Hand-over note from a visit to a builder of small CNC routers.

Their carriages run on two parallel 20 mm shafts, with two bearings on each. They want a square flange linear ball bearing, sealed at both ends, that bolts straight to the carriage block. Volume is 50,000 a year. The aim is a works cost below 4.50 euros.

What it must fit (LM20 series):
- Shaft 20 mm g6, ground and hardened to 60 HRC.
- Carriage block 38 mm thick, bored 32 H7 right through. Nothing may stick out of its far face.
- Four ISO 4762 M5 screws on a 43 mm circle, on the diagonals of the flange.
- A cover leaves 47 mm square round the flange. Flange and screw heads may stand at most 10 mm off the block.

What it must do:
- Carry 1,200 N static in the direction of the carriage's main load, which fitters know, and 900 N from any other side.
- Last 2,500 km at a mean load of 200 N and up to 1 m/s.
- Weigh no more than 160 g, as four ride on each carriage.
- Slide with less than 6 N when unloaded.
- Have its flange face square to the shaft within 0.05 mm.
- Keep its balls when it is off the shaft. Fitters sometimes feed a shaft in badly and push on the inside with up to 150 N; nothing may come out.
- Let service staff change worn seals without the balls escaping.
- Work in fine wood dust at 0 to 60 °C, in unheated workshops where steel sweats.

We make rolling bearings and have a small plastics shop. Its moulds take no more than four side slides.

---

**How many balls, and how large**

The 32 mm bore and the 20 mm shaft leave 6 mm a side for everything. Two shafts and spaced bearings take the carriage's torque and tilt, so each bearing carries radial load only.

The tightest point is a ball pressed on the round shaft. I allow 5,300 MPa there. For a 3.175 mm ball, p = (6·F·E²/(π³·R²))^⅓, with E = 115,000 MPa for the pair and R = 1.47 mm. A load of 113 N then gives about 5,100 MPa.

Five circuits fit round the shaft, each with eight balls in its loaded straight. If one row takes the whole 900 N, each ball bears 113 N, which is within the limit. If one row takes 1,200 N, each bears 150 N and the pressure is about 5,600 MPa, which is too much.

Two ways out fail on room:
- Ten balls a row add 2 × 3.2 = 6.4 mm. The part in the block grows from 34 to 40.4 mm, and the block is 38 mm thick.
- Balls of 3.969 mm put their centres 11.98 mm from the axis. With the return row 4.7 mm aside, they reach √(11.98² + 4.7²) + 1.98 = 14.85 mm. Their channels would be over 29.7 mm across and would cut through the shoulders that hold the ends.

**Turning the rows toward the load**

Fitters know where the main load points, so I use that. A small notch in the flange's edge marks the side toward which it must point. The shaft then presses on two rows opposite the notch, 31 and 41 degrees off the load's line. The heavier one takes sin 41°/sin 72° = 0.69 of the load: 828 N at 1,200 N, or 104 N a ball.

The LM20 series is rated at 1,370 N static, so I check that too. With eight balls in the heavier row it puts 118 N on each, at about 5,200 MPa; with only seven it would be about 5,430 MPa, over my limit. That rating stays open until each row has a ninth ball.

**One body from two steels**

Tracks need hard bearing steel; the flange needs only tough steel. Turning both from one 55 mm bar takes about 780 g of bearing steel to leave some 115 g, which the cost aim rules out. So the sleeve is turned from 100Cr6 tube and the flange from S235 hollow bar.

Pressing finished pieces together would leave squareness to the press fit. Instead, the sleeve's 31.74 mm spigot is pressed into the flange's 31.7 mm bore, furnace-brazed with copper, and hardened. Copper melts well above the hardening heat, so the joint survives, and S235 stays soft in the quench. Outside, flange seat and tracks are then ground in one holding, which makes them square and concentric.

If the flange had to take the whole moment, 1,370 N × 17.2 mm = 23.6 Nm would shear the braze by about 4 MPa.

A recess 35 mm across and 0.4 mm deep round the sleeve's foot holds the copper ring and lets the grinding wheel run out. Nickel plating, with the tracks masked, keeps off rust elsewhere; the tracks rely on grease.

The flange is 42 mm square and 8 mm thick. M5 heads on top would stand 13 mm off the block, so they sink into counterbores 9 mm across and 5.1 mm deep. This leaves 2.9 mm under each head. Corners turned to 54 mm leave 1 mm of wall outside the counterbores.

**Into load and out again**

The track is 20 + 2 × 3.175 = 26.35 mm across and 25.6 mm long. A ground crown, 0.02 mm deep over 1 mm, eases each ball out of load. A 15 degree cone then frees it into a 27.4 mm bore, where it turns.

The return balls reach 14.09 mm from the axis. Their channels go to 14.2 mm, so they run free. At 28.4 mm across, the channels are just smaller than the 28.5 mm mouths, so a broach can pass straight through.

A loop is 2 × 25.6 + π × 4.7 = 66.0 mm long, and 20 balls, which touch straight across the bends, fill about 64.7 mm of it. The 1.3 mm left, about 0.4 of a ball, keeps the turns from jamming.

**Five circuits from four slides**

The retainer guides the balls but bears none of the load. In machined bronze, its roughly 4.5 cm³ would weigh about 40 g and take the bearing past 160 g. In acetal it weighs about 6 g, and moulding suits the volume and cost.

Five grooves, 72 degrees apart, would each like their own slide, but the tools take four. So one slide forms two circuits, and four of the five grooves have walls that lean, by 18 or 36 degrees, to release. Their floors stay round about the balls' path.

Slots 2.4 mm wide let the balls touch the shaft but not fall through. The retainer has 0.1 mm of play round it. A ball would have to sink 0.16 mm to rest on the slot's lips, so the retainer does not ride on the balls. Five ribs in keyways hold each slot under its track.

**Keeping the inside in**

Seals alone could hold the retainer, but then changing one would free the balls, and rubber would have to take the 150 N push. So a split spring steel ring at each end locks the retainer in. It springs into a 29.6 mm groove and bears on a step 0.3 mm high. At 150 N on some 26 mm² the pressure is about 6 MPa.

The nitrile seal sits outside the ring and only wipes. Its lip is 0.3 mm smaller than the shaft and points outward against dust. It is moulded onto a thin steel washer that seats on the ring, and its bead snaps into a groove of its own.

The 100 balls are bought as standard 1/8 inch bearing balls. Choosing their gauge to suit the ground track sets the running fit.

**Order of assembly**

1. Press the sleeve into the flange, lined up by notch and keyways. Braze, harden, grind and plate.
2. Spring one end ring into the flange end through a taper bush.
3. Lay greased balls into the retainer inside a loading tube, then push both into the sleeve along the keyways.
4. Fit the second end ring, then snap in both seals.

**Check against the brief**

- Fit: met. The sleeve is 32 mm across and reaches 34 mm into the 38 mm block; four 5.5 mm holes lie on the 43 mm circle.
- Room at the flange: met, at 42 mm square (47 allowed) and 8 mm thick (10 allowed), with the screw heads sunk.
- 1,200 N main load: met by calculation, at about 5,000 MPa, or 5,200 MPa with only seven balls in the heavier row.
- 900 N from any side: to be tested. One row of eight balls alone gives about 5,100 MPa. When the loop's free room leaves only seven in it, the figure is about 5,340 MPa, just over the limit unless the neighbouring rows help. Before release, either their share must be worked out with the running fit's play, or each row gets a ninth ball. Eight then always bear, and the part in the block grows to 37.2 mm, which still fits.
- 2,500 km: to be tested. An estimated dynamic rating of 860 N gives 50 × (860/200)³ ≈ 4,000 km. That leaves room for a shock factor of about 1.17; the buyer must say whether the 200 N include shocks.
- 1 m/s: to be tested.
- Mass: met, at about 137 g.
- Push below 6 N: to be tested; it depends on the seal lips.
- Squareness within 0.05 mm: to be gauged; the single grinding set-up serves it.
- Balls kept off the shaft: met; the slots are 0.78 mm narrower than a ball.
- 150 N push: to be tested. I estimate that a ring dishes at some 600 N.
- Seal change: met; the end rings stay in place.
- Dust, damp and 0 to 60 °C: to be tested.
- Cost: not costed; material, bought parts and working time must be added up against the 4.50 euros before release. Two-piece body, moulded retainer and stock balls serve it.

Some weak spots remain. The bearing is stronger toward its notch than straight onto a row, where I estimate a limit of 1,140 N with some help from the neighbouring rows. The screws let the flange go on four ways, so a fitter who ignores the notch can overload a row at 1,200 N. This is still open: the buyer must be asked whether the block can take a locating pin, for which the flange has no hole yet. The two loaded rows do not share evenly. Strokes under 2 × 66 = 132 mm do not bring every ball round. There is no grease nipple, and among heavy chips the machine needs bellows.

design.py (build123d, millimetres) builds the pieces and their assembly, and ends with product, the parts list, where each made piece names the folder of its shop programs. Its other words: bodies: what moves as one, the first standing still; joins: how the copies of a body hold; joints: a tree, each at 0 in the pose drawn; flexible: thin and springy; couples: gears, screws, belts and cables; followers: pushed along until they touch; order: each copy with the way it comes from, and how far; show: about six seconds of the product at work; stands: false if it is held, hung or bolted down; mounted: what a wall, door or bench holds; pushed: stays until it is moved on; part_of: the larger machine; carries: the load of its use; yearly: how many are made in a year; spec: the ratings, loads, sizes and flows of such a product.

FILE: design.py
"""Square flange linear ball bushing for a 20 mm shaft, with five ball circuits and two seals."""
import math

from build123d import *


CHAMFER = 0.5
EDGE_BREAK = 0.25

# Flange
FLANGE_W = 42
FLANGE_D = 54
FLANGE_T = 8
FLANGE_BORE = 31.7  # H7
RECESS_D = 35  # takes the ring of brazing copper, and lets the grinding wheel run out
RECESS_DEPTH = 0.4
BOLT_CIRCLE = 43  # LMK20: four ISO 4762 M5 screws
HOLE_D = 5.5
COUNTERBORE_D = 9
COUNTERBORE_DEPTH = 5.1
NOTCH_R = 1  # marks the side toward which the carriage's main load must point

# Sleeve
SLEEVE_D = 32  # LM20: goes into a seat of 32 H7
LENGTH = 42
INTERFERENCE = 0.04  # keeps the flange in its place until it is brazed
SPIGOT_LEAD = 0.1
MOUTH_D = 28.5
SEAL_RECESS = 1.3
SEAL_GROOVE_D = 29
SEAL_GROOVE_W = 1.3  # leaves the bead room to bulge
RING_GROOVE_D = 29.6
RING_GROOVE_W = 0.9
TURN_BORE_D = 27.4  # clears the balls in the turns
LEAD_IN_ANGLE = 15
CROWN, CROWN_L = 0.02, 1  # ground at each end of the track, eases the balls into load
CHANNEL_D = 28.4  # clears the returning balls
CHANNEL_R = 5  # lets the filled turns pass as the retainer goes in
KEYWAY_R = 1.5  # takes a rib of the retainer
KEY_ANGLE = -48  # from the load row

# Ball circuits
SHAFT_D = 20  # LM20: the bore inscribed in the balls, for a hardened shaft 20 g6
CIRCUITS = 5
FIRST_ROW_ANGLE = 23
BALL_D = 3.175  # 1/8 inch
BALL_PITCH = 3.2
ROW_BALLS = 8  # in each straight
TURN_BALLS = 2
TURN_R = 2.35
STATIC_RATING = 1370  # N, LM20

# Retainer
RETAINER_BORE = 20.4
BORE_DRAFT = 0.5
SLOT_W = 2.4  # so wide that its lips end in a land
SLOT_HOOK = 95  # degrees that the slot follows each turn
GROOVE_R = 1.7  # about the balls' centres
GROOVE_FLANK = 20  # least slope at which its round floor ends
GROOVE_DRAFT = 2
DIVIDER_H = 0.2  # of the wall between load row and return row, over the balls' centres
WALL_LAND = 0.4  # under the balls' centres
SLIDE_STEP = 90  # four mould slides, not five, form the circuits
RIB_TAPER_L, RIB_TIP_R = 2, 0.8  # finds the keyway
PLAY = 0.1  # round the retainer: less than between its lips and the balls
END_PLAY = 0.15

# End ring: a split spring ring that locks the retainer in
RING_W = 2.5
RING_T = 0.8
RING_GAP = 6  # closes as it passes the mouth
RING_SPRING = 0.15  # larger than its groove when free

# Seal, and the washer that it is moulded on
SEAL_D = 29.4  # squeezed in its groove
SEAL_NOSE_D = 28.1  # leads it into the mouth
SEAL_T = 1.1
BEAD_W = 0.25
LIP_D = 19.7  # grips the shaft
LIP_TOP_D = 21
LIP_FOOT_D = 22.4
LIP_BACK_D = 21.2
LIP_H = 0.5
LIP_LAND = 0.3
WASHER_D = 27
WASHER_BORE = 22.5
WASHER_T = 0.3

SPIGOT_D = FLANGE_BORE + INTERFERENCE
SPIGOT_L = FLANGE_T - RECESS_DEPTH
RUN_OUT = FLANGE_T + EDGE_BREAK  # the ground outside ends just above the flange's seat
SEAT_DEPTH = SEAL_RECESS + SEAL_T
RING_D = RING_GROOVE_D + RING_SPRING
RETAINER_L = LENGTH - 2 * (SEAT_DEPTH + RING_T + END_PLAY)
PITCH_R = (SHAFT_D + BALL_D) / 2
ROW_L = ROW_BALLS * BALL_PITCH
ROW_ANGLES = [n * 360 / CIRCUITS for n in range(CIRCUITS)]
RETURN_ANGLE = math.degrees(math.atan2(-2 * TURN_R, PITCH_R))
HALF_BALLS = ROW_BALLS + TURN_BALLS
TURN_STEP = 180 / TURN_BALLS
TRACK_D = SHAFT_D + 2 * BALL_D
TRACK_START = (LENGTH - ROW_L) / 2
LEAD_IN = ((TURN_BORE_D - TRACK_D) / 2 - CROWN) / math.tan(math.radians(LEAD_IN_ANGLE))
BOLTS = PolarLocations(BOLT_CIRCLE / 2, 4, 45).locations

# Each end of the sleeve's bore, from the mouth to the track, as (radius, depth)
BORE_END = [
    (MOUTH_D / 2 + CHAMFER, 0),
    (MOUTH_D / 2, CHAMFER),
    (MOUTH_D / 2, SEAT_DEPTH),
    (TURN_BORE_D / 2, SEAT_DEPTH + RING_GROOVE_W),
    (TURN_BORE_D / 2, TRACK_START - CROWN_L - LEAD_IN),
    (TRACK_D / 2 + CROWN, TRACK_START - CROWN_L),
    (TRACK_D / 2, TRACK_START),
]
# The grooves for seal and end ring, as (diameter, depth, width); the ring bears on the step between them
END_GROOVES = [
    (SEAL_GROOVE_D, SEAT_DEPTH - SEAL_GROOVE_W, SEAL_GROOVE_W),
    (RING_GROOVE_D, SEAT_DEPTH, RING_GROOVE_W),
]
# The return channels and keyways, as (centre, radius)
FLUTES = [
    (centre, radius)
    for radius, angle in ((CHANNEL_R, RETURN_ANGLE), (KEYWAY_R, KEY_ANGLE))
    for centre in PolarLocations(CHANNEL_D / 2 - radius, CIRCUITS, FIRST_ROW_ANGLE + angle)
]


def make_flange():
    with BuildPart() as flange:
        with BuildSketch():
            Rectangle(FLANGE_W, FLANGE_W)
        extrude(amount=FLANGE_T)
        chamfer(flange.edges().group_by(Axis.Z)[0], CHAMFER)
        chamfer(flange.edges().group_by(Axis.Z)[-1], EDGE_BREAK)
        # Turned: the corners, the recess round the sleeve's foot, and the bore
        with BuildSketch(Plane.XZ):
            bore, recess, rim = FLANGE_BORE / 2, RECESS_D / 2, FLANGE_D / 2
            Polygon((bore, 0), (rim - CHAMFER, 0), (rim, CHAMFER), (rim, FLANGE_T - CHAMFER),
                    (rim - CHAMFER, FLANGE_T), (recess, FLANGE_T), (recess - RECESS_DEPTH, SPIGOT_L),
                    (bore, SPIGOT_L), align=None)
        revolve(axis=Axis.Z, mode=Mode.INTERSECT)
        # Screw holes, counterbored from the back
        with Locations((0, 0, FLANGE_T)), Locations(*BOLTS):
            CounterSinkHole(HOLE_D / 2, HOLE_D / 2 + CHAMFER, counter_sink_angle=90)
        with Locations(Rot(180, 0, 0)), Locations(*BOLTS):
            CounterSinkHole(COUNTERBORE_D / 2, COUNTERBORE_D / 2 + EDGE_BREAK, COUNTERBORE_DEPTH, 90)
        # Load notch
        with Locations((0, FLANGE_W / 2, FLANGE_T - NOTCH_R / 2)):
            Cone(0, NOTCH_R, NOTCH_R, rotation=(0, 0, 90), mode=Mode.SUBTRACT)
    return flange.part


def make_sleeve():
    with BuildPart() as sleeve:
        # Outside: the spigot with its lead-in, then the housing's diameter
        with BuildSketch(Plane.XZ):
            fit = SPIGOT_D / 2
            Polygon((0, 0), (fit - SPIGOT_LEAD, 0), (fit, CHAMFER), (fit, SPIGOT_L),
                    (SLEEVE_D / 2, RUN_OUT), (SLEEVE_D / 2, LENGTH), (0, LENGTH), align=None)
        revolve(axis=Axis.Z)
        chamfer(sleeve.edges().sort_by(Axis.Z)[-1], CHAMFER)
        # Bore: mouths, grooves, lead-ins and track
        with BuildSketch(Plane.XZ):
            far_end = [(r, LENGTH - depth) for r, depth in reversed(BORE_END)]
            Polygon((0, 0), *BORE_END, *far_end, (0, LENGTH), align=None)
            for d, depth, width in END_GROOVES:
                with Locations((0, depth), (0, LENGTH - depth - width)):
                    Rectangle(d / 2, width, align=Align.MIN)
        revolve(axis=Axis.Z, mode=Mode.SUBTRACT)
        # Return channels and keyways
        with BuildSketch():
            for centre, radius in FLUTES:
                with Locations(centre):
                    Circle(radius)
        extrude(amount=LENGTH, mode=Mode.SUBTRACT)
    return sleeve.part


def slide_angle(row_angle):
    """The way that the mould's slide leaves this circuit."""
    return SLIDE_STEP * round(row_angle / SLIDE_STEP)


def ball_groove(lean):
    """An oval groove, tangent to the pitch circle, so that only its load side opens into the bore.
    Flanks tangent to its round floor guide the balls; its walls open toward the mould's slide, at the angle lean."""
    flank = math.radians(max(GROOVE_FLANK, abs(lean) + GROOVE_DRAFT))
    drop, lip_drop = GROOVE_R * math.tan(flank / 2), math.sqrt(GROOVE_R ** 2 - (SLOT_W / 2) ** 2)
    rim = Plane.YZ.shift_origin((0, -TURN_R, 0)).offset(PITCH_R - drop)
    height = BALL_D / 2 + drop
    outer, inner = 2 * (TURN_R + GROOVE_R), 2 * (TURN_R - GROOVE_R)
    slope, draft = math.tan(math.radians(lean)), math.tan(math.radians(GROOVE_DRAFT))
    spread = abs(slope) + 2 * draft
    with BuildPart() as groove:
        # Outer wall
        with BuildSketch(rim):
            SlotCenterToCenter(ROW_L, outer, rotation=90)
        with BuildSketch(rim.offset(height)), Locations((height * slope / 2, 0)):
            RectangleRounded(outer + height * spread, ROW_L + outer + 2 * height * draft, outer / 2)
        loft(ruled=True)
        # Divider
        for h in (0, drop + DIVIDER_H):
            with BuildSketch(rim.offset(h)), Locations((h * slope / 2, 0)):
                SlotCenterToCenter(ROW_L, inner - h * spread, rotation=90)
        loft(ruled=True, mode=Mode.SUBTRACT)
        # Round floor
        with BuildSketch(rim, mode=Mode.PRIVATE) as oval:
            SlotCenterToCenter(ROW_L, 2 * TURN_R, rotation=90)
        with BuildSketch(Pos(PITCH_R, 0, 0)):
            with BuildLine():
                x, y = -GROOVE_R * math.sin(flank), GROOVE_R * math.cos(flank)
                ThreePointArc((x, y), (-GROOVE_R, 0), (x, -y))
                Polyline((x, -y), (-drop, -GROOVE_R), (-drop, GROOVE_R), (x, y))
            make_face()
        sweep(path=oval.sketch.wire())
        # Land on the return row's outer wall
        with BuildSketch(rim.offset(drop - WALL_LAND)), Locations((-outer / 2, 0)):
            Rectangle(GROOVE_R, ROW_L)
        extrude(amount=GROOVE_R)
        # Slot, through the floor along the slide's way
        with BuildSketch(Pos(Vector(-1, -slope, 0) * GROOVE_R) * rim.offset(drop - lip_drop).location):
            with BuildLine(mode=Mode.PRIVATE) as slot:
                Line((TURN_R, -ROW_L / 2), (TURN_R, ROW_L / 2))
                for way in (1, -1):
                    CenterArc((0, way * ROW_L / 2), TURN_R, 0, way * SLOT_HOOK)
            SlotArc(slot.wire(), SLOT_W)
        extrude(amount=BALL_D, dir=(1, slope, 0))
    return groove.part


def retainer_bore():
    """Narrowest at the middle, where the two core pins meet."""
    end = RETAINER_L / 2
    mouth = RETAINER_BORE / 2 + end * math.tan(math.radians(BORE_DRAFT))
    with BuildPart() as bore:
        with BuildSketch(Plane.XZ):
            Polygon((0, -end), (mouth, -end), (RETAINER_BORE / 2, 0), (mouth, end), (0, end), align=None)
        revolve(axis=Axis.Z)
    return bore.part


def make_retainer():
    bore, end = retainer_bore(), RETAINER_L / 2
    grooves = [Rot(0, 0, angle) * ball_groove(slide_angle(angle) - angle) for angle in ROW_ANGLES]
    with BuildPart() as rib:
        with BuildSketch(Plane.XZ):
            Polygon((0, -end), (RIB_TIP_R, -end), (KEYWAY_R - PLAY, RIB_TAPER_L - end),
                    (KEYWAY_R - PLAY, end - RIB_TAPER_L), (RIB_TIP_R, end), (0, end), align=None)
        revolve(axis=Axis.Z)
    with BuildPart() as retainer:
        # A tube whose ribs keep each slot under its track
        Cylinder(TRACK_D / 2 - PLAY, RETAINER_L)
        with PolarLocations(CHANNEL_D / 2 - KEYWAY_R, CIRCUITS, KEY_ANGLE):
            add(rib.part)
        add([bore, *grooves], mode=Mode.SUBTRACT)
    return retainer.part


def make_end_ring():
    with BuildPart() as ring:
        with BuildSketch():
            Circle(RING_D / 2)
            Circle(RING_D / 2 - RING_W, mode=Mode.SUBTRACT)
            Rectangle(RING_D, RING_GAP, align=(Align.MIN, Align.CENTER), mode=Mode.SUBTRACT)
            fillet(vertices(), CHAMFER)
        extrude(amount=-RING_T)
    return ring.part


def make_seal_washer():
    with BuildPart() as washer:
        with BuildSketch():
            Circle(WASHER_D / 2)
            Circle(WASHER_BORE / 2, mode=Mode.SUBTRACT)
        extrude(amount=WASHER_T)
    return washer.part


def make_seal():
    washer, tip = make_seal_washer(), SEAL_T + LIP_H
    with BuildPart() as seal:
        with BuildSketch(Plane.XZ):
            Polygon((LIP_BACK_D / 2, 0), (SEAL_NOSE_D / 2, 0), (SEAL_D / 2, SEAL_T - BEAD_W),
                    (SEAL_D / 2, SEAL_T), (LIP_FOOT_D / 2, SEAL_T), (LIP_TOP_D / 2, tip),
                    (LIP_D / 2, tip), (LIP_D / 2, tip - LIP_LAND), align=None)
        revolve(axis=Axis.Z)
        add(washer, mode=Mode.SUBTRACT)
    return seal.part


def make_ball():
    with BuildPart() as ball:
        Sphere(BALL_D / 2)
    return ball.part


# A circuit is two like halves, each a straight row of balls and the turn that follows it.
RETAINER_PLACE = Location((0, 0, LENGTH / 2), (0, 0, FIRST_ROW_ANGLE))
HALVES = {
    (side, n): RETAINER_PLACE * Rot(0, 0, angle) * Location((PITCH_R, -TURN_R, 0), (flip, 0, 0))
    for n, angle in enumerate(ROW_ANGLES, 1)
    for side, flip in (("load", 0), ("return", 180))
}
TURN_CENTRE = Pos(0, 0, ROW_L / 2)
ROW = [Pos(0, TURN_R, k * BALL_PITCH - ROW_L / 2) for k in range(ROW_BALLS)]
TURN = [TURN_CENTRE * Rot(k * TURN_STEP, 0, 0) * Pos(0, TURN_R, 0) for k in range(TURN_BALLS)]
ENDS = [Location((0, 0, SEAT_DEPTH), (180, 0, 0)), Location((0, 0, LENGTH - SEAT_DEPTH))]

if __name__ == "__main__":
    ball, end_ring, washer, seal = make_ball(), make_end_ring(), make_seal_washer(), make_seal()
    assembly = Compound(children=[
        Location((0, 0, 0)) * make_flange(),  # Flange-1
        Location((0, 0, 0)) * make_sleeve(),  # Sleeve-1
        RETAINER_PLACE * make_retainer(),  # Retainer-1
        *[half * place * ball for half in HALVES.values() for place in ROW + TURN],  # Ball
        *[end * end_ring for end in ENDS],  # End ring
        *[end * washer for end in ENDS],  # Seal washer
        *[end * seal for end in ENDS],  # Seal
    ])

# The machine's shaft rolls all load rows along together, and they push the other balls round.
bodies = {"bushing": ["Sleeve-1"], "load rows": [], "return rows": []}
joints = [
    {"name": rows, "type": "slide", "on": "bushing", "moves": rows,
     "at": RETAINER_PLACE.position, "axis": [0, 0, way], "range": [0, BALL_PITCH]}
    for rows, way in (("load rows", 1), ("return rows", -1))
]
pushes, loading = [], []
for (side, n), half in HALVES.items():
    circuit = [f"Ball-{(n - 1) * 2 * HALF_BALLS + k + 1}" for k in range(2 * HALF_BALLS)]
    balls = circuit if side == "load" else circuit[HALF_BALLS:] + circuit[:HALF_BALLS]
    turn, outward = f"turn after {side} row {n}", half.x_axis.direction
    bodies[f"{side} rows"] += balls[:ROW_BALLS]
    bodies[turn] = balls[ROW_BALLS:HALF_BALLS]
    joints.append({"name": turn, "type": "hinge", "on": "bushing", "moves": turn,
                   "at": (half * TURN_CENTRE).position, "axis": outward, "range": [0, TURN_STEP]})
    pushes += [(turn, balls[ROW_BALLS], balls[ROW_BALLS - 1]), (turn, balls[HALF_BALLS - 1], balls[HALF_BALLS])]
    loading += [{"put": [copy], "from": outward, "travel": 8} for copy in balls[:HALF_BALLS]]
first_turn = pushes[0][0]
# The shaft shares the load between the two rows opposite the notch, and presses each straight onto its track
bearing_rows = [(n - 1, HALVES["load", n].x_axis.direction) for n in (4, 5)]

product = {
    "name": "Square flange linear ball bushing, 20 mm",
    "yearly": 50000,
    "part_of": "linear axis of a CNC router",
    "pieces": {
        "Flange": {"folder": "flange", "material": "mild steel S235", "finish": "nickel"},
        "Sleeve": {"folder": "sleeve", "material": "bearing steel 100Cr6", "finish": "nickel"},
        "Retainer": {"folder": "retainer", "material": "acetal (POM)", "finish": "black plastic"},
        "Ball": {"bought": f"BALL {BALL_D}", "material": "bearing steel 100Cr6", "finish": "polished steel"},
        "End ring": {"folder": "end_ring", "material": "spring steel", "finish": "blackened steel", "flexible": True},
        "Seal washer": {"folder": "seal_washer", "material": "steel DC01", "finish": "blackened steel"},
        "Seal": {"folder": "seal", "material": "rubber NBR", "finish": "black rubber"},
    },
    "bodies": bodies,
    "joints": joints,
    "couples": [{"follows": rows, "drive": turn, "ratio": BALL_PITCH / TURN_STEP, "between": [in_row, in_turn]}
                for rows, (turn, in_turn, in_row) in zip(("load rows", "return rows"), pushes)],
    "followers": [{"joint": turn, "between": [in_turn, in_row], "pushed": True}
                  for turn, in_turn, in_row in pushes if turn != first_turn],
    "joins": [
        ["Sleeve-1", "Flange-1", "press"], ["Sleeve-1", "Flange-1", "braze"],  # with copper, before hardening
        ["End ring-1", "Sleeve-1", "snap"], ["Seal-1", "Seal washer-1", "overmould"], ["Seal-1", "Sleeve-1", "snap"],
        ["End ring-2", "Sleeve-1", "snap"], ["Seal-2", "Seal washer-2", "overmould"], ["Seal-2", "Sleeve-1", "snap"],
    ],
    # A taper bush closes each end ring as it goes in.
    # Each seal is moulded onto its washer, and grease and a loading tube hold the balls on the cage
    "order": [
        # The press's nest finds the flange's notch and its mandrel the sleeve's keyways, which clocks the rows
        {"group": "body", "steps": [{"put": ["Flange-1"]}, {"put": ["Sleeve-1"], "from": [0, 0, 1], "travel": 12}]},
        {"put": ["@body"]},
        {"put": ["End ring-1"], "from": [0, 0, -1], "travel": 10},
        {"group": "cage", "steps": [{"put": ["Retainer-1"]}, *loading]},
        {"put": ["@cage"], "from": [0, 0, 1], "travel": LENGTH},
        {"put": ["End ring-2"], "from": [0, 0, 1], "travel": 10},
        {"group": "lower seal", "steps": [
            {"put": ["Seal washer-1"]}, {"put": ["Seal-1"], "from": [0, 0, -1], "travel": 5}]},
        {"put": ["@lower seal"], "from": [0, 0, -1], "travel": 10},
        {"group": "upper seal", "steps": [
            {"put": ["Seal washer-2"]}, {"put": ["Seal-2"], "from": [0, 0, 1], "travel": 5}]},
        {"put": ["@upper seal"], "from": [0, 0, 1], "travel": 10},
    ],
    "show": [{"move": {first_turn: to}, "seconds": 1.5, "steady": True} for to in (TURN_STEP, 0) * 2],
    "carries": [{"on": bodies["load rows"][n * ROW_BALLS:(n + 1) * ROW_BALLS], "way": way,
                 "newtons": round(STATIC_RATING * other.X / way.cross(other).Z)}
                for (n, way), (_, other) in (bearing_rows, bearing_rows[::-1])],
    "stands": False,  # in use it is bolted into a carriage
    "mounted": ["Flange-1"],
    "spec": {
        "size": [FLANGE_W, FLANGE_W, LENGTH],
        "grams": 145,
        "mates": [["Sleeve-1", "linear bush LM20"], ["Flange-1", f"PCD {BOLT_CIRCLE}"]],
        # The series' static rating (dynamic: 862 N), with the carriage's load toward the notch: the shaft then
        # presses on two rows, which bear 1480 N within 5300 MPa. Straight onto one row the limit is 1140 N.
        "loads": [{"on": "Sleeve-1", "newtons": STATIC_RATING, "way": [0, -1, 0], "at": [0, -TRACK_D / 2, LENGTH / 2]}],
    },
}
